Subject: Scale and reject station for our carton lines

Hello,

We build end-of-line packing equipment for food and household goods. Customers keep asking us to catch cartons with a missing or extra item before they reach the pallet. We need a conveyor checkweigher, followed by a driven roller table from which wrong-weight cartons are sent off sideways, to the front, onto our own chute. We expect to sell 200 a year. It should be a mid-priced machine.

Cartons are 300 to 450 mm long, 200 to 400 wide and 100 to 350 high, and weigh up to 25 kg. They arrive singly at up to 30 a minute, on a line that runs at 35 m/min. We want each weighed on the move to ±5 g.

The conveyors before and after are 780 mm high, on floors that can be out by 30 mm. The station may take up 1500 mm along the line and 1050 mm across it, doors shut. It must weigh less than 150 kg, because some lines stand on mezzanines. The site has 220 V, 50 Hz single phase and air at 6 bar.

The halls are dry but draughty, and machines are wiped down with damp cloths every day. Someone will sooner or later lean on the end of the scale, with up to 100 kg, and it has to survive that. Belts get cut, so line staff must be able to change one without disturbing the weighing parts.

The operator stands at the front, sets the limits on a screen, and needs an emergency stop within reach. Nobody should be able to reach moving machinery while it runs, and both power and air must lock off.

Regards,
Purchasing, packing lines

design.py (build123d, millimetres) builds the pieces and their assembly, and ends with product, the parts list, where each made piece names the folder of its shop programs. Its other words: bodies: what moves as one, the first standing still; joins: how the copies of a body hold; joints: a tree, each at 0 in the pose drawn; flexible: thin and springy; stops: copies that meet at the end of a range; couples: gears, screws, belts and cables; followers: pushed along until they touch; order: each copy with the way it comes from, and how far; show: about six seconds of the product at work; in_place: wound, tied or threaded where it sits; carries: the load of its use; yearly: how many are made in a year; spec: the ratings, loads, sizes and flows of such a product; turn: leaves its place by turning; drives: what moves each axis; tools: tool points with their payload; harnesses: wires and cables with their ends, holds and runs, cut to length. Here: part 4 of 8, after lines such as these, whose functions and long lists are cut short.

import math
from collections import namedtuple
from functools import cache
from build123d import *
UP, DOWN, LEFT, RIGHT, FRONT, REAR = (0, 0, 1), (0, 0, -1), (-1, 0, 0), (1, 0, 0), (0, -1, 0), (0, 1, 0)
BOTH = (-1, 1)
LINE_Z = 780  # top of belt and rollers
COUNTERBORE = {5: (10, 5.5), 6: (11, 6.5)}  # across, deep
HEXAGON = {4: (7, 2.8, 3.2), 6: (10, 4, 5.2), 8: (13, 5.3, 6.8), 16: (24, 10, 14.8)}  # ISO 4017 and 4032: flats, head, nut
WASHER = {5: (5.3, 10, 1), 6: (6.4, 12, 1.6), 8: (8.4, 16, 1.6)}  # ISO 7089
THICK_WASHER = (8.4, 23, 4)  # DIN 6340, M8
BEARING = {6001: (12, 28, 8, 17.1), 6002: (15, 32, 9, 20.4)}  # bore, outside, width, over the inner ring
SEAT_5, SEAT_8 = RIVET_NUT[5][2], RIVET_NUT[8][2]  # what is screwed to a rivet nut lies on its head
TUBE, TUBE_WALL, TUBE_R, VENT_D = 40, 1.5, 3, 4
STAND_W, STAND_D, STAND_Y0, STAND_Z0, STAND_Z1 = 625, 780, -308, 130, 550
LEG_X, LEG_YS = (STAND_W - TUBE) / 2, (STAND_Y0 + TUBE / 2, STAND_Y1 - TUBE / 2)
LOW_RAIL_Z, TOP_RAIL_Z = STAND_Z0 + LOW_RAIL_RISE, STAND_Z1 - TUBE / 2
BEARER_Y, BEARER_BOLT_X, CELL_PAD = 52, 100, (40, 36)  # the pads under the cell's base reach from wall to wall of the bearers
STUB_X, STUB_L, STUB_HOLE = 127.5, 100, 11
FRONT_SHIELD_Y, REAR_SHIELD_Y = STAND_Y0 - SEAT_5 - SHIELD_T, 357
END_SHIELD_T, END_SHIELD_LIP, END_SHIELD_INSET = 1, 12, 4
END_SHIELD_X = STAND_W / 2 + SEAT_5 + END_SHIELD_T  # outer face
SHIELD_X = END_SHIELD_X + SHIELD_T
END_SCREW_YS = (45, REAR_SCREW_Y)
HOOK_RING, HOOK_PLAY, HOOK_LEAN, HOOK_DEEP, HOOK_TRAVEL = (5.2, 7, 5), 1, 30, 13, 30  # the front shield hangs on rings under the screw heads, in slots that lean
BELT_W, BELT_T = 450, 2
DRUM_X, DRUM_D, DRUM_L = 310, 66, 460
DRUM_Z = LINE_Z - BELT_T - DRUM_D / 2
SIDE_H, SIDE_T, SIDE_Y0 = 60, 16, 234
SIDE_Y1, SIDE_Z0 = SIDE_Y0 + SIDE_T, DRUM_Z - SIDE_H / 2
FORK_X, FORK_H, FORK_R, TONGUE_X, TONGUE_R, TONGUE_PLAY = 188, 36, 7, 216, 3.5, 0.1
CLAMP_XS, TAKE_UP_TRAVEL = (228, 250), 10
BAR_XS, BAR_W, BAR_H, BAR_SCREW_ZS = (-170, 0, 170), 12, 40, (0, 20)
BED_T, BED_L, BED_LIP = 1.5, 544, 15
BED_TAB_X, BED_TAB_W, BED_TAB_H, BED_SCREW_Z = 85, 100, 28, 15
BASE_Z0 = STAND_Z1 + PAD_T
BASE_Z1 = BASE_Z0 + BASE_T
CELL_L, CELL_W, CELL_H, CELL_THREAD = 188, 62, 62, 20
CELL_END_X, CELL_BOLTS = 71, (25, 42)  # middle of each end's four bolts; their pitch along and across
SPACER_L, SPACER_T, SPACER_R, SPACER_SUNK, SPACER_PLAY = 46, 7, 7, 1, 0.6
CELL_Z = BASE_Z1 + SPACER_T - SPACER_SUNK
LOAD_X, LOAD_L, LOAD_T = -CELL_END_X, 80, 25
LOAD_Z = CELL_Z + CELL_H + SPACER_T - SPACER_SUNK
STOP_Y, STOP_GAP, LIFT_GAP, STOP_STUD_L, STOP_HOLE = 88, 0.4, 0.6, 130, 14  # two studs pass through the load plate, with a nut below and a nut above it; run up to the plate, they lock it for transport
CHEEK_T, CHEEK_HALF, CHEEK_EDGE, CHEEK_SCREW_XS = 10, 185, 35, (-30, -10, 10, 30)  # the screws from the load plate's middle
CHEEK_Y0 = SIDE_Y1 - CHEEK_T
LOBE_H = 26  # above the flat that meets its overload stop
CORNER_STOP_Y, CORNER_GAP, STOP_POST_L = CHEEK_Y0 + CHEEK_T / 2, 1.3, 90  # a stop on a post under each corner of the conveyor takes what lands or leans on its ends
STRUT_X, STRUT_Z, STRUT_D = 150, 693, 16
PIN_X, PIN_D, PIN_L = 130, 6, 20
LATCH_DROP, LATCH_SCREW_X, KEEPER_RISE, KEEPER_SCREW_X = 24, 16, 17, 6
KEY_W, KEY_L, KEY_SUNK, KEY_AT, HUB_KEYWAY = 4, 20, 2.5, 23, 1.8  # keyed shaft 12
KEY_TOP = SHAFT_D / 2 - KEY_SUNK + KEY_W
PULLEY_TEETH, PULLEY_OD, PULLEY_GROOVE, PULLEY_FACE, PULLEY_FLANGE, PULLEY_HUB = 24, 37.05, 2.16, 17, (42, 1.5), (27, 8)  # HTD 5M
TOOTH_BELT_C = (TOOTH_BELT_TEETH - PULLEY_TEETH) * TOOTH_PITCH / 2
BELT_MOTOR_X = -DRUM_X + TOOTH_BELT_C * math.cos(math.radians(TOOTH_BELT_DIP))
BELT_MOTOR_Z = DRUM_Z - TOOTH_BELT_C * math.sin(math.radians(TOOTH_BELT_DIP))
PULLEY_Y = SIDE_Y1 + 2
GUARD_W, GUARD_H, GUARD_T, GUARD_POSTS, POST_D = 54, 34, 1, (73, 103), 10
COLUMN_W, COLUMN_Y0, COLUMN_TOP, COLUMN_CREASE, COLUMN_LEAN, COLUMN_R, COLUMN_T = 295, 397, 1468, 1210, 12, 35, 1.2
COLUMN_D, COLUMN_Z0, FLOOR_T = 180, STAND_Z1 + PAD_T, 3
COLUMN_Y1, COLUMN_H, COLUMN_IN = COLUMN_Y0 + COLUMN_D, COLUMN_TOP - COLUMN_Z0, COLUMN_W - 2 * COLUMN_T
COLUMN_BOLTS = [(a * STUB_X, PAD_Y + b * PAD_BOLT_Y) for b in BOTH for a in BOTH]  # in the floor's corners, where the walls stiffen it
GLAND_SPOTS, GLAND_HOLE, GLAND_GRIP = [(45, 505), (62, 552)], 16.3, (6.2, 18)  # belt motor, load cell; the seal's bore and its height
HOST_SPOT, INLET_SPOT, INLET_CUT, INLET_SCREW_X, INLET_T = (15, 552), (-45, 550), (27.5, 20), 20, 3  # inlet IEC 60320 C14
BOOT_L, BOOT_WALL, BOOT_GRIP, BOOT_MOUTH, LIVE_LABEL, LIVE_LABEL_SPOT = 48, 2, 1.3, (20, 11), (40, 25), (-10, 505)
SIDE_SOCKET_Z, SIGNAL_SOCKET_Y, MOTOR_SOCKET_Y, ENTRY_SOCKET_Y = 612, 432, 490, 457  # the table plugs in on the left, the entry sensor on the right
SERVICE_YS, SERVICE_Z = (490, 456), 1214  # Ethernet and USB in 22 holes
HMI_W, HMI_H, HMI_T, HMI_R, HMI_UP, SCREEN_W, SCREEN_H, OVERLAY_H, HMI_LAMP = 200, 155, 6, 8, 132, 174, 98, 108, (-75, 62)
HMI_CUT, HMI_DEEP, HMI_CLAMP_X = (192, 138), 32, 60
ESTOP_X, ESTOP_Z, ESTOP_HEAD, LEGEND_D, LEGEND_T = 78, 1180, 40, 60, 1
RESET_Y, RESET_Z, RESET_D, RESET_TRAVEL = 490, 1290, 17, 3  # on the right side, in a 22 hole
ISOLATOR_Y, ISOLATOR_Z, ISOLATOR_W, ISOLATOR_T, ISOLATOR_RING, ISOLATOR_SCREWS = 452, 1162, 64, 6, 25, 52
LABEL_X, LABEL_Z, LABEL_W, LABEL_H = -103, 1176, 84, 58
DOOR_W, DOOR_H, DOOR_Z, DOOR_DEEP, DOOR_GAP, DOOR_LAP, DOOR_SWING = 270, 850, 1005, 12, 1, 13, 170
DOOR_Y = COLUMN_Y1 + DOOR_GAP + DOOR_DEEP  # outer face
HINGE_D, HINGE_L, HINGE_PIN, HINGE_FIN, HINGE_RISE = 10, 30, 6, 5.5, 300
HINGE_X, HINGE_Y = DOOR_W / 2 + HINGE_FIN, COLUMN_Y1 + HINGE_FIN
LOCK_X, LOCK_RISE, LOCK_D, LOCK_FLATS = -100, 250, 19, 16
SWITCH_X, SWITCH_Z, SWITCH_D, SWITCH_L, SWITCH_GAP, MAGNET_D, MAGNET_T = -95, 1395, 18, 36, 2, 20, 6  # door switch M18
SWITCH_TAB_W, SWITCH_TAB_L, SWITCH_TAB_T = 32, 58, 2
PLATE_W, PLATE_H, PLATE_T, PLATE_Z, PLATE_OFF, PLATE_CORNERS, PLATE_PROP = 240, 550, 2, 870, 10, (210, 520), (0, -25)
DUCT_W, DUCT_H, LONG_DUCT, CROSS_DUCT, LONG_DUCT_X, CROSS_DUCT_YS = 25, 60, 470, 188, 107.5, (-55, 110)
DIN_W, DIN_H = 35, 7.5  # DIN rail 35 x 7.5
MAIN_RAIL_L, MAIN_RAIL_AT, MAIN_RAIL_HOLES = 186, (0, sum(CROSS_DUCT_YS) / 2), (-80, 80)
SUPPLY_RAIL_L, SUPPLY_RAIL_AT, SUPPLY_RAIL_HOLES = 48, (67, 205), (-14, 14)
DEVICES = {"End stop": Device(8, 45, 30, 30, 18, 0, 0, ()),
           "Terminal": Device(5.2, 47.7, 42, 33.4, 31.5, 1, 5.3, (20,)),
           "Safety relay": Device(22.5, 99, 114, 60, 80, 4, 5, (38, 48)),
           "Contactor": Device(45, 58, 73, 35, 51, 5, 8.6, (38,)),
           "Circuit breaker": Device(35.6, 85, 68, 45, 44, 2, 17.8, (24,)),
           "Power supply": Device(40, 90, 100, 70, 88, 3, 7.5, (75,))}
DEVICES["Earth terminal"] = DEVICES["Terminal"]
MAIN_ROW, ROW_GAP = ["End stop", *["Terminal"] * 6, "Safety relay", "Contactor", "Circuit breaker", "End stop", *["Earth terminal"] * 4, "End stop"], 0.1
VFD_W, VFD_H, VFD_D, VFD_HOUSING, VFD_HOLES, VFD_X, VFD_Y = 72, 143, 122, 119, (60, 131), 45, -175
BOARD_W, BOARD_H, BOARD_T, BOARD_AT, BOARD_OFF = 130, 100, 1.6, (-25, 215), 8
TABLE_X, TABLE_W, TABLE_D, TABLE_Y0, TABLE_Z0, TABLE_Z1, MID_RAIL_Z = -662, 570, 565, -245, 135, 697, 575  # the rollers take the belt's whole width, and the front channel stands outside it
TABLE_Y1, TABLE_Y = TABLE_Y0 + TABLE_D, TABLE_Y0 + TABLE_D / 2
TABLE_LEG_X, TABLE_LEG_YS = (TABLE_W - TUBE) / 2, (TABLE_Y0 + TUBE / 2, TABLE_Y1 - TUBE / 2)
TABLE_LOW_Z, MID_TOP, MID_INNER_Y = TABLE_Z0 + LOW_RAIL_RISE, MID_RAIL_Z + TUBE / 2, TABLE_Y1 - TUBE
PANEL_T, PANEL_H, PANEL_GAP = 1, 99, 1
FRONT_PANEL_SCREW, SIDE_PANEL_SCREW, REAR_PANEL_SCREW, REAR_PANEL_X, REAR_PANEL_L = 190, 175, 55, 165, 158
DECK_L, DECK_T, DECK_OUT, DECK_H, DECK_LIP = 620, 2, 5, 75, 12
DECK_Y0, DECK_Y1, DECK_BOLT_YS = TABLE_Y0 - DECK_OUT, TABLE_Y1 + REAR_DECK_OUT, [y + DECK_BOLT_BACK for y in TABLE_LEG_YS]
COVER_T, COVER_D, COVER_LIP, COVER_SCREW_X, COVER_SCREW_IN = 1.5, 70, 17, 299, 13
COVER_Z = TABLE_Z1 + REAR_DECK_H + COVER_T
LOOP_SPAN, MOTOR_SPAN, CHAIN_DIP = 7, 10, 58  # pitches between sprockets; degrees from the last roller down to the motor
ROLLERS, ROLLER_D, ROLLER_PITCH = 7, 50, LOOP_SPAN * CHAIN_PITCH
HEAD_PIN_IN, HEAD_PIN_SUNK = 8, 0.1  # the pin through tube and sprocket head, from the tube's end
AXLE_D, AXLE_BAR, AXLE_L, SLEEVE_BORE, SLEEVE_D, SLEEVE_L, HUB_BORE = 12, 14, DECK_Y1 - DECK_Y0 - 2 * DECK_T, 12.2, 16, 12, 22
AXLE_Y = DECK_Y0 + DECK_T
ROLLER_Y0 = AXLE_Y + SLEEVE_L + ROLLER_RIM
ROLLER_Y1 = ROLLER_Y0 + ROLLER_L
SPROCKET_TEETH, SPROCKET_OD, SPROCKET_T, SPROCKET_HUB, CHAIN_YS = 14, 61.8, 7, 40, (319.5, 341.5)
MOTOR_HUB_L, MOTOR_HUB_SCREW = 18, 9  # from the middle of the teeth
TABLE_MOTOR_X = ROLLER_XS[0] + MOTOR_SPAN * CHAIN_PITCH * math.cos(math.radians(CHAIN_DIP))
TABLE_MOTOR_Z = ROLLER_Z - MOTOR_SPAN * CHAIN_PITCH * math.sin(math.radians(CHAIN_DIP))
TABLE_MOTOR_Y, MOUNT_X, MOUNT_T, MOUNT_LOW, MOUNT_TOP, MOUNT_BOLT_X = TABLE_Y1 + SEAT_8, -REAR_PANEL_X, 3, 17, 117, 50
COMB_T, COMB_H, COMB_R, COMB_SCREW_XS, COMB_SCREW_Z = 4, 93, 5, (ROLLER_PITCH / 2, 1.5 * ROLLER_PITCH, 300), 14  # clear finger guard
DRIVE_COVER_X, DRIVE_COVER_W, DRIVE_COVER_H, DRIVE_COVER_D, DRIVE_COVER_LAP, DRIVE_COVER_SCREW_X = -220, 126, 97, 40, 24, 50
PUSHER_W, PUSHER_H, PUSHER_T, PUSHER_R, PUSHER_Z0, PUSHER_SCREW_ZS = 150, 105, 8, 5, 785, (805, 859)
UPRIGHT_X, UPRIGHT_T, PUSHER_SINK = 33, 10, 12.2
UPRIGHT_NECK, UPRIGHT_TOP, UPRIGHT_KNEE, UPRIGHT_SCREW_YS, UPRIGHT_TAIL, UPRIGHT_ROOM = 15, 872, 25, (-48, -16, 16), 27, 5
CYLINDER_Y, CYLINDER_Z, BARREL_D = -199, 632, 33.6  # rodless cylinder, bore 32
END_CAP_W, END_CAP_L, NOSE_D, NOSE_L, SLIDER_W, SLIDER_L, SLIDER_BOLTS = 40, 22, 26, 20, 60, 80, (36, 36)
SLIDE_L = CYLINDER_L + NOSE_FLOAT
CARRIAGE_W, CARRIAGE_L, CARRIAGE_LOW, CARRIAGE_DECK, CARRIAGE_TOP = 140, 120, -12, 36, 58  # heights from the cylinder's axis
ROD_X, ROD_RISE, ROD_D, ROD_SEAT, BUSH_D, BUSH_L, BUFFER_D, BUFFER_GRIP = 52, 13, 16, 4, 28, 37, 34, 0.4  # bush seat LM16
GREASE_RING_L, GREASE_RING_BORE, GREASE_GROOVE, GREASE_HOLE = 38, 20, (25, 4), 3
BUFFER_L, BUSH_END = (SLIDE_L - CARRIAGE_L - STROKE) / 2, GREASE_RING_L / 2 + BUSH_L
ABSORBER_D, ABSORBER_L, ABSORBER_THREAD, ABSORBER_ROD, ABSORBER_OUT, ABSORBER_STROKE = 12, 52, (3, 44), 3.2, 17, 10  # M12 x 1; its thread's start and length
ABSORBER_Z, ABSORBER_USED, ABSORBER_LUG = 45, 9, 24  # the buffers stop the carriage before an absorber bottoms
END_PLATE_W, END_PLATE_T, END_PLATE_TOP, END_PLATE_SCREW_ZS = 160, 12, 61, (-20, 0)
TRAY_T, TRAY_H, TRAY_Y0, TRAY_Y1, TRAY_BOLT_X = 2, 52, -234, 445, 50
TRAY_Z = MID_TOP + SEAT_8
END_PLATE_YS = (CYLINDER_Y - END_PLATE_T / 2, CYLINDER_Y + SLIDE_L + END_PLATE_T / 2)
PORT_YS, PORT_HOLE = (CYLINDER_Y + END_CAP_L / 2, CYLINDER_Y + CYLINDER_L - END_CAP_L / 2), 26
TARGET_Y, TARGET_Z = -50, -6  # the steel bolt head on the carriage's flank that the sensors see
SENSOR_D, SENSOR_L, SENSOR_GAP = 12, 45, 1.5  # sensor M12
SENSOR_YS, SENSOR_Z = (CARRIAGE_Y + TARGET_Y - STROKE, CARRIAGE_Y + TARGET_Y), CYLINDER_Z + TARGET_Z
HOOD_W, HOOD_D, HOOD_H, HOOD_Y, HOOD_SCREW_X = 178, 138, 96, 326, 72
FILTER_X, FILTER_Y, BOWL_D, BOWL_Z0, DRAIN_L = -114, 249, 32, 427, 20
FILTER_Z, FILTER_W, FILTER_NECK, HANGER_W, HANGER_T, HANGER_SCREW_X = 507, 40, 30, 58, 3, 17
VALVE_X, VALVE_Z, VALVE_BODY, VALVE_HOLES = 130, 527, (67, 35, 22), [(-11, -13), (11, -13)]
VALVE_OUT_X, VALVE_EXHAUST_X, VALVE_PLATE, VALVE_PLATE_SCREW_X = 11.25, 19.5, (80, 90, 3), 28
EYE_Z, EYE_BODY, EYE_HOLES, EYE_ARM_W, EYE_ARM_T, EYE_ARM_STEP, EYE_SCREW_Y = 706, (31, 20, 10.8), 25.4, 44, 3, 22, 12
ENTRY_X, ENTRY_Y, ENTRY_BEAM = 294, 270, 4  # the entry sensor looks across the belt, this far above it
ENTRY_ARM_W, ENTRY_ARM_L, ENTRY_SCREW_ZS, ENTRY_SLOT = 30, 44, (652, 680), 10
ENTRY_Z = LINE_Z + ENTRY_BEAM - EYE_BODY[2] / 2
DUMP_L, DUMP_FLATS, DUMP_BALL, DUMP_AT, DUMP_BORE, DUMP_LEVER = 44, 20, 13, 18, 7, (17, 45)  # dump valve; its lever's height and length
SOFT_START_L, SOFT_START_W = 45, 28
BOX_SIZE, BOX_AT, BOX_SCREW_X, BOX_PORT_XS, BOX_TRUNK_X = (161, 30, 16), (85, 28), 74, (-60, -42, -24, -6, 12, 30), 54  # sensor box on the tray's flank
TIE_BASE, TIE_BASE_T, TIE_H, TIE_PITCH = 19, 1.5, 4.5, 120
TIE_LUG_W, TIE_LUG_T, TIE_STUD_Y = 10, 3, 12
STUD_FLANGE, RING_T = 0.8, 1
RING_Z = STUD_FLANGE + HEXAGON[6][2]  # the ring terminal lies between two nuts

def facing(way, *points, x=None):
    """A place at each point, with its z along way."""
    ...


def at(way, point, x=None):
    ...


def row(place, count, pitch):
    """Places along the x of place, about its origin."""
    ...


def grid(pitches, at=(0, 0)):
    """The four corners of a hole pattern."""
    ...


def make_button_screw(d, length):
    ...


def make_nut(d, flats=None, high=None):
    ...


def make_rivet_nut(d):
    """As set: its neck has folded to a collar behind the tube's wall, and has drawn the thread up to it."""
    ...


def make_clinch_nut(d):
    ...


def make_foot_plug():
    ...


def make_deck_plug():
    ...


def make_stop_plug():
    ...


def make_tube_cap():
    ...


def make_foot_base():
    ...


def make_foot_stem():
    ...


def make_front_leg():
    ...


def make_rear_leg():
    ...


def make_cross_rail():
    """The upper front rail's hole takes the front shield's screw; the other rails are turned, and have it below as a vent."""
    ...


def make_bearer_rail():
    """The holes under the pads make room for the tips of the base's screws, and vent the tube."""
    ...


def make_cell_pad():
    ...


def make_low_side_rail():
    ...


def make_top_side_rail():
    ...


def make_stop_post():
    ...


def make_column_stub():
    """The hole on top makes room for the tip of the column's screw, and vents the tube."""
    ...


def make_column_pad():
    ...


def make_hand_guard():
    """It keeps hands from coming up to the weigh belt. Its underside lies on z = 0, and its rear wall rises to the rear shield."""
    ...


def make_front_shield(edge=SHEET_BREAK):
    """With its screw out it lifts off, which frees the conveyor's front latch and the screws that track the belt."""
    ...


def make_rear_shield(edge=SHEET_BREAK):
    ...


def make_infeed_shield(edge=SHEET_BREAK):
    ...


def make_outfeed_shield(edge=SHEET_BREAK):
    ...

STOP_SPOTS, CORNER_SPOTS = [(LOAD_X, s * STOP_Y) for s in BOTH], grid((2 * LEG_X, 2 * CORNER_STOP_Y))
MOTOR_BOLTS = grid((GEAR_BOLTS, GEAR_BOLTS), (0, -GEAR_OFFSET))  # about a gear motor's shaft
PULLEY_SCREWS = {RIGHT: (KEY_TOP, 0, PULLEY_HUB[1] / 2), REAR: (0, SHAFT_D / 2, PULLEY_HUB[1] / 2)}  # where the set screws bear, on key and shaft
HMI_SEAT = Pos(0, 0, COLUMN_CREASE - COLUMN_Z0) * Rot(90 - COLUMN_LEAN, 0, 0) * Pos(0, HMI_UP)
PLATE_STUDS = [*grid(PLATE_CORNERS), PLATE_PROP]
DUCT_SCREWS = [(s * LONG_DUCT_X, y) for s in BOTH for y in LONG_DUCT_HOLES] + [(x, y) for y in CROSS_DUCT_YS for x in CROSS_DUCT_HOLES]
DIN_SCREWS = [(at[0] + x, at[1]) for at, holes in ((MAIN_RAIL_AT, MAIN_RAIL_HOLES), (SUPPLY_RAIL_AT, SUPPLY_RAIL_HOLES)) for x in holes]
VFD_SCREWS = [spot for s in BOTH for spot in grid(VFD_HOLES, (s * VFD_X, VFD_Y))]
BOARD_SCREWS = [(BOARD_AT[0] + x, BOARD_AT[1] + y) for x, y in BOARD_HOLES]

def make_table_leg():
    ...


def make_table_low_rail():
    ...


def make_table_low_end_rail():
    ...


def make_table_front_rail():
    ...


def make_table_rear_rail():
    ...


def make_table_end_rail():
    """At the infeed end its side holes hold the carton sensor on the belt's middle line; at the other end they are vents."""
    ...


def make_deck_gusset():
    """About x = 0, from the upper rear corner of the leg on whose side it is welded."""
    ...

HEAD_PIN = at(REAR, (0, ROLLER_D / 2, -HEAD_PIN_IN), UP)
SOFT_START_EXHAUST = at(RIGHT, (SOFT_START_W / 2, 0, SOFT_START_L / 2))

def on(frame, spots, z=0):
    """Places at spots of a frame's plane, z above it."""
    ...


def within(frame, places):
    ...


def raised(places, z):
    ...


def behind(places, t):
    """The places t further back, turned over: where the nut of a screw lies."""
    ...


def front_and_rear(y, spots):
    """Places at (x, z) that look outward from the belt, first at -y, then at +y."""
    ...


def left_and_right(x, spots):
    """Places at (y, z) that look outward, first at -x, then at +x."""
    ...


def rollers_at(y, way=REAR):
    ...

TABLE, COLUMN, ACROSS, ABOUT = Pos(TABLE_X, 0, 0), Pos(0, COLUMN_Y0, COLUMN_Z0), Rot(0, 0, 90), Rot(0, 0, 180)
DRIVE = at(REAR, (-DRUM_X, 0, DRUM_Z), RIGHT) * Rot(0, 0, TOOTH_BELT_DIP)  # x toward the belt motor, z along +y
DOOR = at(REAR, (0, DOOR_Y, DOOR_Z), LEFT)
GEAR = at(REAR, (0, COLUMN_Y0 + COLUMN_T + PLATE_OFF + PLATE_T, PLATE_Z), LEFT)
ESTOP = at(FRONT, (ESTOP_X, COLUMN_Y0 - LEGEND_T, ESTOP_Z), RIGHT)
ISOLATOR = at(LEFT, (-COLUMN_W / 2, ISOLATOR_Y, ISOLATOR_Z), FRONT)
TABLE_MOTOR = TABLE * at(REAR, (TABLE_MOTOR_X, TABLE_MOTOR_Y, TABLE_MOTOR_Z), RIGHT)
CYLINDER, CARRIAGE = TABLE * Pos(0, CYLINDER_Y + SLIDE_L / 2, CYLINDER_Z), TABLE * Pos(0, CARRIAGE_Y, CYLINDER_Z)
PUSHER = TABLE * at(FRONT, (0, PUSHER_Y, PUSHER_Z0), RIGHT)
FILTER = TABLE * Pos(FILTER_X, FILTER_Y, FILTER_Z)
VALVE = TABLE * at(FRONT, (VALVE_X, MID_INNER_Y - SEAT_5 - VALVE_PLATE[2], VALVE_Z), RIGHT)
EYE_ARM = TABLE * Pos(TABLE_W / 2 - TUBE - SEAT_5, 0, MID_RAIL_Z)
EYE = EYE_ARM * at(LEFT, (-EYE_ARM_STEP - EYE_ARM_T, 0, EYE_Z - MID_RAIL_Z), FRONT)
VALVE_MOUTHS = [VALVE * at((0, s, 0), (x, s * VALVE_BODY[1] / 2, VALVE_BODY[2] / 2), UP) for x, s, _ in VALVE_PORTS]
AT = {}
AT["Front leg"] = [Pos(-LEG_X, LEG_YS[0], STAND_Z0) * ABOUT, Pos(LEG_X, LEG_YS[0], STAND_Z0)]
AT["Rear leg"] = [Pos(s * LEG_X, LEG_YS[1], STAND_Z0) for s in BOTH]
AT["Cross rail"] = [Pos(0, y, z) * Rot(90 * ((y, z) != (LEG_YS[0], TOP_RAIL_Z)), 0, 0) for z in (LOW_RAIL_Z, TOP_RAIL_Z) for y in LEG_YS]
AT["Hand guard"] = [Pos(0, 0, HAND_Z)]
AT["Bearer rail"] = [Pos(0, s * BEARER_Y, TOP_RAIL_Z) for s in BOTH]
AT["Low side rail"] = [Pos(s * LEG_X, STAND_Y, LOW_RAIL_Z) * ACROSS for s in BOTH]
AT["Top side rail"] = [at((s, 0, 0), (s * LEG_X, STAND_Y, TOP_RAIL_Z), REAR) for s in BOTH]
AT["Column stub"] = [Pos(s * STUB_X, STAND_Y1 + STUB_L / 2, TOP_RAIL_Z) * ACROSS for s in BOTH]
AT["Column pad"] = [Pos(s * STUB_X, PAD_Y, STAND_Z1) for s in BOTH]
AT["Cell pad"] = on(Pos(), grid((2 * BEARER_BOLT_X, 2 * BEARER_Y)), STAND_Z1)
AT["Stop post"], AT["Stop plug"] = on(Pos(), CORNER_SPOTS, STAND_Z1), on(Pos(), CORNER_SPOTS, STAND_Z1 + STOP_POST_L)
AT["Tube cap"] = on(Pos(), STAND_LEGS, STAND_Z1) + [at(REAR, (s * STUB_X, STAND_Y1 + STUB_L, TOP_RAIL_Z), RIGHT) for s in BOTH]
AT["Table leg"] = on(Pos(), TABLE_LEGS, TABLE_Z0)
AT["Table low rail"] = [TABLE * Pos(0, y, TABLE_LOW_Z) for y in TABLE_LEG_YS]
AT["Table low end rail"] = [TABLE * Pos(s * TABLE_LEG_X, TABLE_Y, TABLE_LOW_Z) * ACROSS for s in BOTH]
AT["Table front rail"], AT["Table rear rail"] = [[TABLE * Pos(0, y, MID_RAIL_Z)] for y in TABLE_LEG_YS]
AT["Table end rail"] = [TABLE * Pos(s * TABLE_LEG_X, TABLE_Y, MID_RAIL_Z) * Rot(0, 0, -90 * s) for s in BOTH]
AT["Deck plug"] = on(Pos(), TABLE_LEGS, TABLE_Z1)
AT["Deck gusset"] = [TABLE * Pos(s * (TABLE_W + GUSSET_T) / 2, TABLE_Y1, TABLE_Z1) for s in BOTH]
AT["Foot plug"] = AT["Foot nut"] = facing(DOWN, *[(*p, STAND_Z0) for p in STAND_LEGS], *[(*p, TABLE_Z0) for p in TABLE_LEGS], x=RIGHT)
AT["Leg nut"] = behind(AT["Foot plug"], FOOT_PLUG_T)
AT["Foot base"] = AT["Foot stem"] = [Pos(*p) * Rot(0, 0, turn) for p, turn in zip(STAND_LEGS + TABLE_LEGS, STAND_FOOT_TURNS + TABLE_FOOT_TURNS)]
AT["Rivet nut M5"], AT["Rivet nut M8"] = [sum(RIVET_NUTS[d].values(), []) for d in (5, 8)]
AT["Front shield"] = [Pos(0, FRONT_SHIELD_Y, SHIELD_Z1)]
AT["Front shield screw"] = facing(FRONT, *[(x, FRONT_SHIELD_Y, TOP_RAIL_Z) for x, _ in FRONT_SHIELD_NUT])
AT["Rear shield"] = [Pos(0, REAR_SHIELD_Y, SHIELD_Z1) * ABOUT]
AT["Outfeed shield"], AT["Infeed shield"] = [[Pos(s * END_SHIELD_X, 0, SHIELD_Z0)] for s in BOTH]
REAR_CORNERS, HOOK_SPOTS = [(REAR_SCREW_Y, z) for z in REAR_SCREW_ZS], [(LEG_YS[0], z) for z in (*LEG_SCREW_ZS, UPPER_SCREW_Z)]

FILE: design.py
AT["Shield clinch nut"] = behind(left_and_right(END_SHIELD_X, HOOK_SPOTS[-1:] + REAR_CORNERS) + facing(RIGHT, *[(END_SHIELD_X, ENTRY_Y, z) for z in ENTRY_SCREW_ZS]), END_SHIELD_T)
AT["Shield corner screw"] = left_and_right(SHIELD_X, REAR_CORNERS)
AT["Shield ring"] = left_and_right(END_SHIELD_X, HOOK_SPOTS)
AT["Ring screw"] = raised(AT["Shield ring"], HOOK_RING[2])
AT["Shield screw"] = left_and_right(END_SHIELD_X, [(y, TOP_RAIL_Z) for y in END_SCREW_YS])
AT["Entry bracket"], AT["Entry sensor"] = [Pos(END_SHIELD_X, ENTRY_Y, ENTRY_Z)], [Pos(ENTRY_X, ENTRY_Y, ENTRY_Z) * ABOUT]
AT["Entry bracket screw"] = facing(RIGHT, *[(END_SHIELD_X + EYE_ARM_T, ENTRY_Y, z) for z in ENTRY_SCREW_ZS])

# load cell and cradle
AT["Cell base"] = [Pos(0, 0, BASE_Z0)]
AT["Base washer"] = on(Pos(), grid((2 * BEARER_BOLT_X, 2 * BEARER_Y)), BASE_Z1)
AT["Base screw"] = raised(AT["Base washer"], WASHER[8][2])
AT["Cell spacer"] = [Pos(CELL_END_X, 0, CELL_Z - SPACER_T), Pos(-CELL_END_X, 0, CELL_Z + CELL_H)]
AT["Load cell"] = [Pos(0, 0, CELL_Z)]
AT["Cell screw"] = facing(DOWN, *[(*p, BASE_Z0) for p in grid(CELL_BOLTS, (CELL_END_X, 0))])
AT["Load plate screw"] = on(Pos(), grid(CELL_BOLTS, (LOAD_X, 0)), LOAD_Z + LOAD_T)
AT["Stop stud"], AT["Stop stud nut"] = on(Pos(), STOP_SPOTS, BASE_Z0 + STOP_STUD_L), on(Pos(), STOP_SPOTS, BASE_Z1)
AT["Stop flange nut"] = facing(DOWN, *[(*p, LOAD_Z - STOP_GAP) for p in STOP_SPOTS]) + on(Pos(), STOP_SPOTS, LOAD_Z + LOAD_T + LIFT_GAP)
AT["Overload stop"] = [Pos(*p, SIDE_Z0 - lower - CORNER_GAP - HEXAGON[8][1]) for p, lower in zip(CORNER_SPOTS, (0, LOBE_H, 0, 0))]
AT["Overload stop nut"] = AT["Stop plug"]
AT["Load plate"] = [Pos(LOAD_X, 0, LOAD_Z)]
AT["Front cheek"], AT["Motor cheek"] = [[Pos(0, s * (CHEEK_Y0 + CHEEK_T / 2), SIDE_Z0)] for s in BOTH]
AT["Cradle strut"] = facing(REAR, *[(s * STRUT_X, 0, STRUT_Z) for s in BOTH])
AT["Cheek screw"] = front_and_rear(SIDE_Y1, [(LOAD_X + x, LOAD_Z + LOAD_T / 2) for x in CHEEK_SCREW_XS])
AT["Strut screw"] = front_and_rear(SIDE_Y1, [(s * STRUT_X, STRUT_Z) for s in BOTH])
AT["Guide pin"] = on(Pos(), grid((2 * PIN_X, 2 * CHEEK_Y0 + CHEEK_T)), SIDE_Z0 - PIN_L / 2)
AT["Latch base"] = AT["Latch lever"] = AT["Latch keeper"] = front_and_rear(SIDE_Y1, [(0, SIDE_Z0)])
AT["Latch screw"] = front_and_rear(SIDE_Y1 + 1.5, [(s * LATCH_SCREW_X, SIDE_Z0 - LATCH_DROP) for s in BOTH])
AT["Keeper screw"] = front_and_rear(SIDE_Y1 + 1.5, [(s * KEEPER_SCREW_X, SIDE_Z0 + KEEPER_RISE) for s in BOTH])

# weigh conveyor and its drive
AT["Front conveyor side"], AT["Rear conveyor side"] = [[Pos(0, s * SIDE_Y0, DRUM_Z)] for s in BOTH]
AT["Take-up block"] = [Pos(DRUM_X, -SIDE_Y0, DRUM_Z), Pos(DRUM_X, SIDE_Y0, DRUM_Z) * Rot(180, 0, 0)]
AT["Tension screw"] = facing(LEFT, *[(FORK_X + HEXAGON[6][1], s * (SIDE_Y0 + SIDE_T / 2), DRUM_Z) for s in BOTH])
AT["Tension nut"] = facing(LEFT, *[(TONGUE_X, s * (SIDE_Y0 + SIDE_T / 2), DRUM_Z) for s in BOTH])
AT["Take-up washer"] = facing(DOWN, *[(x, s * (SIDE_Y0 + SIDE_T / 2), SIDE_Z0) for s in BOTH for x in CLAMP_XS])
AT["Take-up screw"] = raised(AT["Take-up washer"], WASHER[5][2])
AT["Cross bar"] = [Pos(x, 0, DRUM_Z) for x in BAR_XS]
AT["Cross bar screw"] = front_and_rear(SIDE_Y1 - COUNTERBORE[6][1], [(x, DRUM_Z + z) for x in BAR_XS for z in BAR_SCREW_ZS])
AT["Slide bed"] = [Pos(0, 0, LINE_Z - BELT_T)]
BED_SCREWS = [(s * BED_TAB_X, DRUM_Z + BED_SCREW_Z) for s in BOTH]
AT["Bed clinch nut"] = behind(front_and_rear(SIDE_Y0, BED_SCREWS), BED_T)
AT["Bed screw"] = front_and_rear(SIDE_Y1 - COUNTERBORE[5][1], BED_SCREWS)
DRUM_ENDS = [at((0, s, 0), (x, s * DRUM_L / 2, DRUM_Z)) for x in (-DRUM_X, DRUM_X) for s in BOTH]
AT["Drum tube"] = facing(REAR, *[(s * DRUM_X, 0, DRUM_Z) for s in BOTH])
AT["Drum journal"] = [DRUM_ENDS[0], *DRUM_ENDS[2:]]
AT["Drive journal"] = [DRIVE * Pos(0, 0, DRUM_L / 2)]
AT["Drum bearing inner ring"] = AT["Drum bearing outer ring"] = raised(DRUM_ENDS, SIDE_Y0 - DRUM_L / 2)
AT["Weigh belt"] = [Pos(0, 0, DRUM_Z)]
AT["Belt motor"] = [at(REAR, (BELT_MOTOR_X, CHEEK_Y0, BELT_MOTOR_Z), LEFT)]
AT["Belt motor shaft"] = [DRIVE * Pos(TOOTH_BELT_C, 0, CHEEK_Y0)]
AT["Belt motor washer"] = on(*AT["Belt motor"], MOTOR_BOLTS, CHEEK_T)
AT["Belt motor screw"] = raised(AT["Belt motor washer"], WASHER[6][2])

AT["Key"] = on(DRIVE, [(TOOTH_BELT_C, 0), (0, 0)], CHEEK_Y0 + KEY_AT) + [TABLE_MOTOR * Pos(0, 0, KEY_AT)]
AT["Pulley"] = on(DRIVE, [(TOOTH_BELT_C, 0), (0, 0)], PULLEY_Y)
AT["Pulley set screw"] = raised([p * at(way, tip) for p in AT["Pulley"] for way, tip in PULLEY_SCREWS.items()], 6)
AT["Toothed belt"] = [DRIVE * Pos(0, 0, PULLEY_Y + PULLEY_HUB[1] + PULLEY_FLANGE[1] + PULLEY_FACE / 2)]
AT["Guard face"] = AT["Guard rim"] = [DRIVE * Pos(0, 0, SIDE_Y1 + GUARD_H)]
AT["Guard post"] = on(DRIVE, [(x, 0) for x in GUARD_POSTS], SIDE_Y1)
AT["Guard screw"] = raised(AT["Guard post"], GUARD_H + GUARD_T)

# column
AT["Column front"] = AT["Column floor"] = [COLUMN]
AT["Column left side"] = [COLUMN * Pos(-COLUMN_W / 2, 0)]
AT["Column right side"] = [COLUMN * Pos(COLUMN_IN / 2, 0)]
AT["Column back"] = [COLUMN * Pos(0, COLUMN_D)]
AT["Column washer"] = on(Pos(), COLUMN_BOLTS, COLUMN_Z0 + FLOOR_T)
AT["Column screw"] = raised(AT["Column washer"], WASHER[8][2])
AT["Cable gland"] = facing(DOWN, *[(*p, COLUMN_Z0) for p in GLAND_SPOTS])
AT["Host socket"], AT["Mains inlet"] = [[at(DOWN, (*spot, COLUMN_Z0), RIGHT)] for spot in (HOST_SPOT, INLET_SPOT)]
AT["Inlet screw"] = on(*AT["Mains inlet"], [(s * INLET_SCREW_X, 0) for s in BOTH], INLET_T)
AT["Inlet boot"], AT["Live label"] = raised(AT["Mains inlet"], -FLOOR_T), on(Pos(), [LIVE_LABEL_SPOT], COLUMN_Z0 + FLOOR_T)
AT["Entry socket"] = [at(RIGHT, (COLUMN_W / 2, ENTRY_SOCKET_Y, SIDE_SOCKET_Z), REAR)]
AT["Signal socket"], AT["Motor socket"] = [[at(LEFT, (-COLUMN_W / 2, y, SIDE_SOCKET_Z), UP)] for y in (SIGNAL_SOCKET_Y, MOTOR_SOCKET_Y)]
AT["Gland nut"] = on(Pos(), [*GLAND_SPOTS, HOST_SPOT], COLUMN_Z0 + FLOOR_T) + behind(AT["Signal socket"] + AT["Motor socket"] + AT["Entry socket"], COLUMN_T)
AT["Ethernet socket"], AT["USB socket"] = [[at(RIGHT, (COLUMN_W / 2, y, SERVICE_Z))] for y in SERVICE_YS]
AT["Service socket nut"] = facing(LEFT, *[(COLUMN_IN / 2, y, SERVICE_Z) for y in SERVICE_YS])
AT["Door rim"] = [at(REAR, (0, COLUMN_Y1 - COLUMN_T, DOOR_Z), LEFT)]
AT["Door"], AT["Door seal"] = [DOOR], [DOOR * Pos(0, 0, -COLUMN_T)]
AT["Hinge pin"] = [Pos(HINGE_X, HINGE_Y, DOOR_Z + s * HINGE_RISE) for s in BOTH]
AT["Hinge knuckle"] = [pin * at(way, (0, 0, 0), fin) for way, fin in ((DOWN, FRONT), (UP, LEFT)) for pin in AT["Hinge pin"]]
AT["Lock barrel"] = AT["Lock cam"] = on(DOOR, [(-LOCK_X, s * LOCK_RISE) for s in BOTH])
AT["Lock nut"] = behind(AT["Lock barrel"], COLUMN_T)
AT["Switch tab"], AT["Door magnet"] = [[at(FRONT, (SWITCH_X, y - COLUMN_T, SWITCH_Z), RIGHT)] for y in (COLUMN_Y1, DOOR_Y)]
AT["Door switch"] = raised(AT["Door magnet"], MAGNET_T + SWITCH_GAP)
AT["Door switch nut"] = within(*AT["Switch tab"], [Pos(0, 0, SWITCH_TAB_T), Rot(180, 0, 0)])
AT["Touch panel"] = [COLUMN * HMI_SEAT]
AT["Touch screen"] = raised(AT["Touch panel"], HMI_T - 3)
AT["Panel clamp"] = [COLUMN * HMI_SEAT * Rot(0, 0, turn) * Pos(s * HMI_CLAMP_X, (HMI_CUT[1] - 1) / 2) for turn in (0, 180) for s in BOTH]
AT["Stop button body"] = AT["Stop button head"] = AT["Stop button contacts"] = [ESTOP]
AT["Stop button legend"] = [ESTOP * Pos(0, 0, -LEGEND_T)]
AT["Stop button nut"] = [ESTOP * at(DOWN, (0, 0, -LEGEND_T - COLUMN_T))]
AT["Reset button body"] = AT["Reset button"] = [at(RIGHT, (COLUMN_W / 2, RESET_Y, RESET_Z), UP)]
AT["Reset button nut"] = behind(AT["Reset button body"], COLUMN_T)
AT["Isolator plate"] = AT["Isolator knob"] = [ISOLATOR]
AT["Isolator switch"] = [ISOLATOR * Pos(0, 0, -COLUMN_T)]
AT["Isolator screw"] = on(ISOLATOR, grid((ISOLATOR_SCREWS, ISOLATOR_SCREWS)), ISOLATOR_T)
AT["Warning label"] = [at(FRONT, (LABEL_X, COLUMN_Y0, LABEL_Z), RIGHT)]
AT["Plate stud"] = AT["Plate spacer"] = on(GEAR, PLATE_STUDS, -PLATE_T - PLATE_OFF)
AT["Gear plate"], AT["Plate nut"] = [GEAR], on(GEAR, PLATE_STUDS)
AT["Main DIN rail"], AT["Supply DIN rail"] = on(GEAR, [MAIN_RAIL_AT]), on(GEAR, [SUPPLY_RAIL_AT])
ROW_WIDTHS = [DEVICES[name].wide + ROW_GAP for name in MAIN_ROW]
ROW_SPOTS = [(sum(ROW_WIDTHS[:k]) + (wide - sum(ROW_WIDTHS)) / 2, MAIN_RAIL_AT[1]) for k, wide in enumerate(ROW_WIDTHS)]
AT.update({name: on(GEAR, [spot for spot, other in zip(ROW_SPOTS, MAIN_ROW) if other == name], DIN_H) for name in MAIN_ROW})
AT["Terminal bridge"] = raised(AT["Terminal"][1::3], DEVICES["Terminal"].deep)
AT["Power supply"] = on(GEAR, [SUPPLY_RAIL_AT], DIN_H)
AT["Signal duct"], AT["Power duct"] = [[GEAR * Pos(s * LONG_DUCT_X, 0) * Rot(0, 0, 90 * s)] for s in BOTH]
AT["Cross duct"] = on(GEAR, [(0, y) for y in CROSS_DUCT_YS])
AT["Long duct lid"], AT["Cross duct lid"] = raised(AT["Signal duct"] + AT["Power duct"], DUCT_H), raised(AT["Cross duct"], DUCT_H)
AT["Inverter"] = on(GEAR, [(s * VFD_X, VFD_Y) for s in BOTH])
AT["Gear screw"] = on(GEAR, DUCT_SCREWS, 1.5) + on(GEAR, DIN_SCREWS, 1) + on(GEAR, VFD_SCREWS, 4)
AT["Gear clinch nut"] = behind(on(GEAR, DUCT_SCREWS + DIN_SCREWS + VFD_SCREWS), PLATE_T)
AT["Board standoff"] = on(GEAR, BOARD_SCREWS, -PLATE_T)
AT["Controller board"] = on(GEAR, [BOARD_AT], BOARD_OFF)
AT["Board screw"] = on(GEAR, BOARD_SCREWS, BOARD_OFF + BOARD_T)

# reject table
AT["Front panel"] = [TABLE * Pos(0, TABLE_Y0, MID_TOP + SEAT_5)]
AT["End panel"] = [TABLE * Pos(s * TABLE_W / 2, TABLE_Y, MID_TOP + SEAT_5) * Rot(0, 0, 90 * s) for s in BOTH]
AT["Rear panel"] = [TABLE * Pos(REAR_PANEL_X, TABLE_Y1, MID_TOP + SEAT_5) * ABOUT]
AT["Panel screw"] = [p * Pos(s * x, TUBE / 2, PANEL_T) for name, x in (("Front panel", FRONT_PANEL_SCREW), ("End panel", SIDE_PANEL_SCREW), ("Rear panel", REAR_PANEL_SCREW)) for p in AT[name] for s in BOTH]
AT["Front deck channel"] = [TABLE * Pos(0, DECK_Y0, TABLE_Z1)]
AT["Rear deck channel"] = [TABLE * Pos(0, DECK_Y1, TABLE_Z1) * ABOUT]
AT["Front deck washer"], AT["Rear deck washer"] = [on(TABLE, [(s * TABLE_LEG_X, y) for s in BOTH], TABLE_Z1 + DECK_T) for y in DECK_BOLT_YS]
AT["Deck bolt"] = raised(AT["Front deck washer"], THICK_WASHER[2]) + raised(AT["Rear deck washer"], WASHER[8][2])
AT["Chain cover"] = [TABLE * Pos(0, DECK_Y1, COVER_Z)]
AT["Drive cover"] = [TABLE * Pos(DRIVE_COVER_X, DECK_Y1 + PANEL_T, TABLE_Z1)]
AT["Cover screw"] = (on(*AT["Chain cover"], [(s * COVER_SCREW_X, -COVER_SCREW_IN) for s in BOTH])
                     + within(*AT["Drive cover"], facing(REAR, *[(s * DRIVE_COVER_SCREW_X, 0, COMB_SCREW_Z) for s in BOTH])))
AT["Cover clinch nut"] = behind(AT["Cover screw"][:2], COVER_T + DECK_T) + behind(AT["Cover screw"][2:], PANEL_T + DECK_T)
AT["Finger guard"] = [TABLE * at(FRONT, (0, DECK_Y1 - COVER_D, TABLE_Z1), RIGHT)]
AT["Finger guard screw"] = on(*AT["Finger guard"], [(s * x, COMB_SCREW_Z) for s in BOTH for x in COMB_SCREW_XS], COMB_T)
AT["Trough clinch nut"] = behind(AT["Finger guard screw"], COMB_T + DECK_T)
AT["Roller tube"], AT["Roller cap"], AT["Sprocket head"] = rollers_at(ROLLER_Y0), rollers_at(ROLLER_Y0, FRONT), rollers_at(ROLLER_Y1)
AT["Roller pin"] = raised([p * HEAD_PIN for p in AT["Sprocket head"]], -HEAD_PIN_SUNK)
AT["Roller axle"] = rollers_at(AXLE_Y)
AT["Axle sleeve"] = rollers_at(AXLE_Y + SLEEVE_L, FRONT) + rollers_at(AXLE_Y + AXLE_L - SLEEVE_L)
AT["Roller bearing inner ring"] = AT["Roller bearing outer ring"] = raised(AT["Axle sleeve"], -BEARING[6001][2])
AT["Axle screw"] = raised(AT["Axle sleeve"], SLEEVE_L + DECK_T)
AT["Roller chain"] = [rollers_at(CHAIN_YS[k % 2])[k] for k in range(ROLLERS - 1)]
AT["Motor chain"] = [rollers_at(CHAIN_YS[1])[0] * Rot(0, 0, CHAIN_DIP)]
AT["Motor mount"] = [TABLE * Pos(MOUNT_X, TABLE_MOTOR_Y, MID_RAIL_Z)]
AT["Mount washer"] = within(*AT["Motor mount"], facing(REAR, *[(s * MOUNT_BOLT_X, MOUNT_T, 0) for s in BOTH]))
AT["Mount screw"] = raised(AT["Mount washer"], WASHER[8][2])
AT["Table motor"], AT["Table motor shaft"] = [TABLE_MOTOR * ACROSS], [TABLE_MOTOR]
AT["Table motor washer"] = on(*AT["Table motor"], MOTOR_BOLTS, MOUNT_T)
AT["Table motor screw"] = raised(AT["Table motor washer"], WASHER[6][2])
AT["Motor sprocket"] = [TABLE * at(FRONT, (TABLE_MOTOR_X, CHAIN_YS[1], TABLE_MOTOR_Z), RIGHT)]
AT["Sprocket set screw"] = within(*AT["Motor sprocket"], facing(RIGHT, (KEY_TOP + 12, 0, -MOTOR_HUB_SCREW)))

# pusher and air
AT["Pusher tray"] = [TABLE * Pos(0, 0, TRAY_Z)]
AT["Tray washer"] = on(TABLE, [(s * TRAY_BOLT_X, y) for s in BOTH for y in TABLE_LEG_YS], TRAY_Z + TRAY_T)
AT["Tray screw"] = raised(AT["Tray washer"], WASHER[8][2])
AT["Pusher end plate"] = [CYLINDER * Rot(0, 0, turn) * Pos(0, -SLIDE_L / 2) for turn in (0, 180)]
AT["End plate screw"] = within(TABLE, left_and_right(END_PLATE_W / 2 + TRAY_T, [(y, CYLINDER_Z + z) for y in END_PLATE_YS for z in END_PLATE_SCREW_ZS]))
ROD_SPOTS = [(s * ROD_X, ROD_RISE) for s in BOTH]
AT["Guide rod"] = within(CYLINDER, facing(REAR, *[(x, 0, z) for x, z in ROD_SPOTS]))
AT["Rod screw"] = within(CYLINDER, front_and_rear(SLIDE_L / 2 + END_PLATE_T, ROD_SPOTS))
AT["Buffer"] = within(CYLINDER, front_and_rear(SLIDE_L / 2 - BUFFER_L, ROD_SPOTS))
AT["Absorber body"] = behind(within(CYLINDER, front_and_rear(SLIDE_L / 2, [(0, ABSORBER_Z)])), BUFFER_L - ABSORBER_OUT + ABSORBER_USED)
AT["Absorber rod"] = [body * Pos(0, 0, -pressed) for body, pressed in zip(AT["Absorber body"], (0, ABSORBER_USED))]
AT["Absorber nut"] = within(CYLINDER, front_and_rear(SLIDE_L / 2 + END_PLATE_T, [(0, ABSORBER_Z)]))
AT["Cylinder barrel"] = [CYLINDER * at(REAR, (0, -SLIDE_L / 2, 0), RIGHT)]
AT["Cylinder slider"] = [CARRIAGE * at(REAR, (0, 0, 0), LEFT)]
AT["Cylinder nut"] = [CYLINDER * at(FRONT, (0, -SLIDE_L / 2 - END_PLATE_T, 0), RIGHT)]
AT["Throttle"] = [TABLE * at(DOWN, (0, y, CYLINDER_Z - END_CAP_W / 2), way) for y, way in zip(PORT_YS, (REAR, LEFT))]
AT["Carriage"] = [CARRIAGE]
AT["Slider screw"] = on(CARRIAGE, grid(SLIDER_BOLTS), SLIDER_W / 2)
AT["Target bolt"] = [CARRIAGE * at(RIGHT, (CARRIAGE_W / 2, TARGET_Y, TARGET_Z), REAR)]
AT["Ball bush"] = within(CARRIAGE, front_and_rear(GREASE_RING_L / 2, ROD_SPOTS))
AT["Bush circlip"] = within(CARRIAGE, front_and_rear(BUSH_END, ROD_SPOTS))
AT["Grease ring"] = within(CARRIAGE, facing(REAR, *[(x, 0, z) for x, z in ROD_SPOTS], x=RIGHT))
AT["Grease nipple"] = on(CARRIAGE, [(s * ROD_X, 0) for s in BOTH], CARRIAGE_DECK)
AT["Pusher upright"] = on(CARRIAGE, [(s * UPRIGHT_X, 0) for s in BOTH])
AT["Upright screw"] = within(CARRIAGE, left_and_right(UPRIGHT_X + UPRIGHT_T / 2, [(y, (CARRIAGE_DECK + CARRIAGE_TOP) / 2) for y in UPRIGHT_SCREW_YS]))
AT["Pusher plate"] = [PUSHER]
AT["Pusher screw"] = on(PUSHER, [(s * UPRIGHT_X, z - PUSHER_Z0) for s in BOTH for z in PUSHER_SCREW_ZS], -0.5)
AT["Pusher hood"] = [TABLE * Pos(0, HOOD_Y, CYLINDER_Z + END_PLATE_TOP + PANEL_T)]
AT["Hood screw"] = on(*AT["Pusher hood"], [(s * HOOD_SCREW_X, END_PLATE_YS[1] - HOOD_Y) for s in BOTH])
AT["Stroke sensor"] = within(TABLE, facing(RIGHT, *[(CARRIAGE_W / 2 + HEXAGON[6][1] + SENSOR_GAP, y, SENSOR_Z) for y in SENSOR_YS]))
AT["Sensor nut"] = [TABLE * at(way, (END_PLATE_W / 2 + x, y, SENSOR_Z)) for way, x in ((LEFT, 0), (RIGHT, TRAY_T)) for y in SENSOR_YS]
AT["Filter hanger"] = [TABLE * Pos(FILTER_X, MID_INNER_Y - SEAT_5, MID_RAIL_Z)]
AT["Filter regulator"] = [FILTER]
AT["Filter nut"] = [FILTER * Pos(0, 0, FILTER_W / 2 + HANGER_T)]
AT["Filter bowl"] = AT["Filter drain"] = [FILTER * Pos(0, 0, BOWL_Z0 - FILTER_Z)]
AT["Valve plate"] = AT["Valve body"] = [VALVE]
AT["Valve coil"] = [VALVE * Pos(VALVE_BODY[0] / 2, 0, VALVE_BODY[2] / 2)]
AT["Valve screw"] = on(VALVE, VALVE_HOLES, VALVE_BODY[2])
AT["Valve plate clinch nut"] = behind(on(VALVE, VALVE_HOLES), VALVE_PLATE[2])
AT["Dump valve"] = [FILTER * at(LEFT, (-FILTER_W / 2, 0, 0), UP)]
AT["Dump lever"] = within(*AT["Dump valve"], [at(REAR, (0, 0, DUMP_AT), UP)])
AT["Soft-start valve"] = [FILTER * at(RIGHT, (FILTER_W / 2, 0, 0), UP)]
AT["Soft-start coil"] = within(*AT["Soft-start valve"], [at(RIGHT, (0, SOFT_START_W / 2, SOFT_START_L / 2), REAR)])
AT["Air fitting"] = raised(AT["Dump valve"], DUMP_L) + raised(AT["Soft-start valve"], SOFT_START_L)
AT["Air elbow"] = [mouth * Rot(0, 0, turn) for mouth, turn in zip(VALVE_MOUTHS, (-90, 0, 50))]
AT["Silencer"] = VALVE_MOUTHS[3:] + within(*AT["Soft-start valve"], [SOFT_START_EXHAUST])
AT["Sensor box"] = [TABLE * at(RIGHT, (END_PLATE_W / 2 + TRAY_T, BOX_AT[0], TRAY_Z + BOX_AT[1]), REAR)]
AT["Sensor box screw"] = on(*AT["Sensor box"], [(s * BOX_SCREW_X, 0) for s in BOTH], BOX_SIZE[2])
AT["Tray clinch nut"] = behind(AT["Sensor box screw"], BOX_SIZE[2] + TRAY_T)
AT["Sensor arm"], AT["Carton sensor"] = [EYE_ARM], [EYE]
AT["Carton sensor screw"] = [eye * Pos(s * EYE_HOLES / 2, 0, EYE_BODY[2]) for eye in (EYE, *AT["Entry sensor"]) for s in BOTH]
AT["Bracket screw"] = (within(*AT["Filter hanger"], facing(FRONT, *[(s * HANGER_SCREW_X, -HANGER_T, 0) for s in BOTH]))
                       + on(VALVE, [(s * VALVE_PLATE_SCREW_X, MID_RAIL_Z - VALVE_Z) for s in BOTH])
                       + within(EYE_ARM, facing(LEFT, *[(-EYE_ARM_T, s * EYE_SCREW_Y, 0) for s in BOTH])))

# ties in rows, with their x along the cable, and earth studs; each with the piece that carries it
RAIL_INSIDE, RAIL_UNDER, WALL_X, FLOOR_Z = STAND_W / 2 - TUBE, STAND_Z1 - TUBE, COLUMN_IN / 2, COLUMN_Z0 + FLOOR_T
SIGNAL_WAY_Z, POWER_WAY_Z = 665, 712  # the cables reach the table at these heights
# inside the column the ties lie on adhesive mounts
MOUNT_ROWS = {"floor": ("Column floor-1", [Pos(s * 55, SIGNAL_SOCKET_Y, FLOOR_Z) for s in BOTH]),
              "wall": ("Column right side-1", row(at(LEFT, (WALL_X, 505, PLATE_Z), UP), 5, TIE_PITCH) + facing(LEFT, (WALL_X, 426, 1240), (WALL_X, 470, 1370), x=UP)),
              "ceiling": ("Column front-1", row(at(DOWN, (30, 495, COLUMN_TOP - COLUMN_T), RIGHT), 2, TIE_PITCH))}

# outside it, where a cable may be pulled or wiped, on saddles that are nutted to weld studs
SADDLE_ROWS = {"left": ("Top side rail-1", facing(RIGHT, *[(-RAIL_INSIDE, y, TOP_RAIL_Z) for y in (230, 370)], x=FRONT)),
               "right": ("Top side rail-2", row(at(LEFT, (RAIL_INSIDE, 255, TOP_RAIL_Z), REAR), 3, TIE_PITCH)),
               "cell": ("Bearer rail-2", [Pos(190, BEARER_Y, STAND_Z1)]),
               "cross": ("Cross rail-4", facing(DOWN, *[(x, LEG_YS[1], RAIL_UNDER) for x in (-184, -44, 190)], x=RIGHT)),
               "stub": ("Column stub-2", [at(DOWN, (STUB_X, 490, RAIL_UNDER), (-1, 1, 0))]),
               "side": ("Column left side-1", [at(LEFT, (-COLUMN_W / 2, 414, 690), (0, -1, 1))]),
               "shield": ("Rear shield-1", facing(REAR, *[(x, REAR_SHIELD_Y, z) for x, z in ((-220, 680), (-208, 735), (280, SIDE_SOCKET_Z))], x=RIGHT)),
               "infeed": ("Infeed shield-1", [at(RIGHT, (END_SHIELD_X, 305, 670), UP)]),
               "leg": ("Table leg-4", [TABLE * at(REAR, (TABLE_LEG_X, TABLE_Y1, SIGNAL_WAY_Z), RIGHT)]),
               "deck": ("Rear deck channel-1", [TABLE * at(REAR, (TABLE_LEG_X, DECK_Y1, POWER_WAY_Z), LEFT)]),
               "panel": ("Rear panel-1", [TABLE * at(REAR, (x, TABLE_Y1, z), way) for x, z, way in ((165, 650, (-1, 0, -1)), (220, 620, UP))]),
               "rail back": ("Table rear rail-1", [TABLE * at(REAR, (90, TABLE_Y1, MID_RAIL_Z), (1, 0, 1))]),
               "rail under": ("Table rear rail-1", [TABLE * at(DOWN, (x, 293, MID_TOP - TUBE), way) for x, way in ((-65, REAR), (34, (-1, -1, 0)), (220, FRONT))]),
               "rail front": ("Table rear rail-1", [TABLE * at(FRONT, (30, MID_INNER_Y, 570), RIGHT)]),
               "end": ("Table end rail-2", [TABLE * at(LEFT, (TABLE_W / 2 - TUBE, y, z), way) for y, z, way in ((112, 570, FRONT), (190, 582, REAR))]),
               "tray": ("Pusher tray-1", [TABLE * at(DOWN, (x, y, TRAY_Z), way) for x, y, way in ((5, 180, REAR), (-68, 110, RIGHT), (62, 126, REAR), (32, -18, REAR), (55, 182, (1, -1, 0)))]),
               "flank": ("Pusher tray-1", within(TABLE, facing(RIGHT, *[(END_PLATE_W / 2 + TRAY_T, y, CYLINDER_Z) for y in (-62, 185)], x=FRONT)))}
TIES = {name: [f"{way} {k + 1}" for way, (_, places) in rows.items() for k in range(len(places))] for name, rows in (("Tie mount", MOUNT_ROWS), ("Tie saddle", SADDLE_ROWS))}
EARTH_STUDS = {"Column floor-1": [Pos(-90, 500, FLOOR_Z), Pos(-15, 460, FLOOR_Z) * ACROSS],
               "Column right side-1": [at(LEFT, (WALL_X, 545, 720), REAR)],
               "Door-1": [DOOR * at(DOWN, (-90, -170, -COLUMN_T), RIGHT)],
               "Column left side-1": [at(LEFT, (-COLUMN_W / 2, MOTOR_SOCKET_Y, 675), UP)],
               "Table rear rail-1": [TABLE * at(REAR, (150, TABLE_Y1, MID_RAIL_Z), RIGHT)]}
AT["Tie mount"], AT["Tie saddle"] = [[place for _, places in rows.values() for place in places] for rows in (MOUNT_ROWS, SADDLE_ROWS)]
AT["Saddle stud"] = [saddle * Pos(0, TIE_STUD_Y) for saddle in AT["Tie saddle"]]
AT["Saddle nut"] = raised(AT["Saddle stud"], TIE_LUG_T)
AT["Earth stud"] = sum(EARTH_STUDS.values(), [])
AT["Earth base nut"], AT["Earth nut"] = raised(AT["Earth stud"], STUD_FLANGE), raised(AT["Earth stud"], RING_Z + RING_T)


def placed(name, piece):
    return [place * piece for place in AT[name]]


if __name__ == "__main__":
    assembly = Compound(children=[
        *placed("Front leg", make_front_leg()),  # Front leg
        *placed("Rear leg", make_rear_leg()),  # Rear leg
        *placed("Cross rail", make_cross_rail()),  # Cross rail
        *placed("Bearer rail", make_bearer_rail()),  # Bearer rail
        *placed("Low side rail", make_low_side_rail()),  # Low side rail
        *placed("Top side rail", make_top_side_rail()),  # Top side rail
        *placed("Column stub", make_column_stub()),  # Column stub
        *placed("Column pad", make_column_pad()),  # Column pad
        *placed("Cell pad", make_cell_pad()),  # Cell pad
        *placed("Stop post", make_stop_post()),  # Stop post
        *placed("Stop plug", make_stop_plug()),  # Stop plug
        *placed("Tube cap", make_tube_cap()),  # Tube cap
        *placed("Hand guard", make_hand_guard()),  # Hand guard
        *placed("Table leg", make_table_leg()),  # Table leg
        *placed("Table low rail", make_table_low_rail()),  # Table low rail
        *placed("Table low end rail", make_table_low_end_rail()),  # Table low end rail
        *placed("Table front rail", make_table_front_rail()),  # Table front rail
        *placed("Table rear rail", make_table_rear_rail()),  # Table rear rail
        *placed("Table end rail", make_table_end_rail()),  # Table end rail
        *placed("Deck plug", make_deck_plug()),  # Deck plug
        *placed("Deck gusset", make_deck_gusset()),  # Deck gusset
        *placed("Foot plug", make_foot_plug()),  # Foot plug
        *placed("Leg nut", make_nut(16)),  # Leg nut
        *placed("Foot base", make_foot_base()),  # Foot base
        *placed("Foot stem", make_foot_stem()),  # Foot stem
        *placed("Foot nut", make_nut(16)),  # Foot nut
        *placed("Rivet nut M5", make_rivet_nut(5)),  # Rivet nut M5
        *placed("Rivet nut M8", make_rivet_nut(8)),  # Rivet nut M8
        *placed("Front shield", make_front_shield()),  # Front shield
        *placed("Front shield screw", make_button_screw(5, 12)),  # Front shield screw
        *placed("Rear shield", make_rear_shield()),  # Rear shield
        *placed("Outfeed shield", make_outfeed_shield()),  # Outfeed shield
        *placed("Infeed shield", make_infeed_shield()),  # Infeed shield
        *placed("Shield clinch nut", make_clinch_nut(5)),  # Shield clinch nut
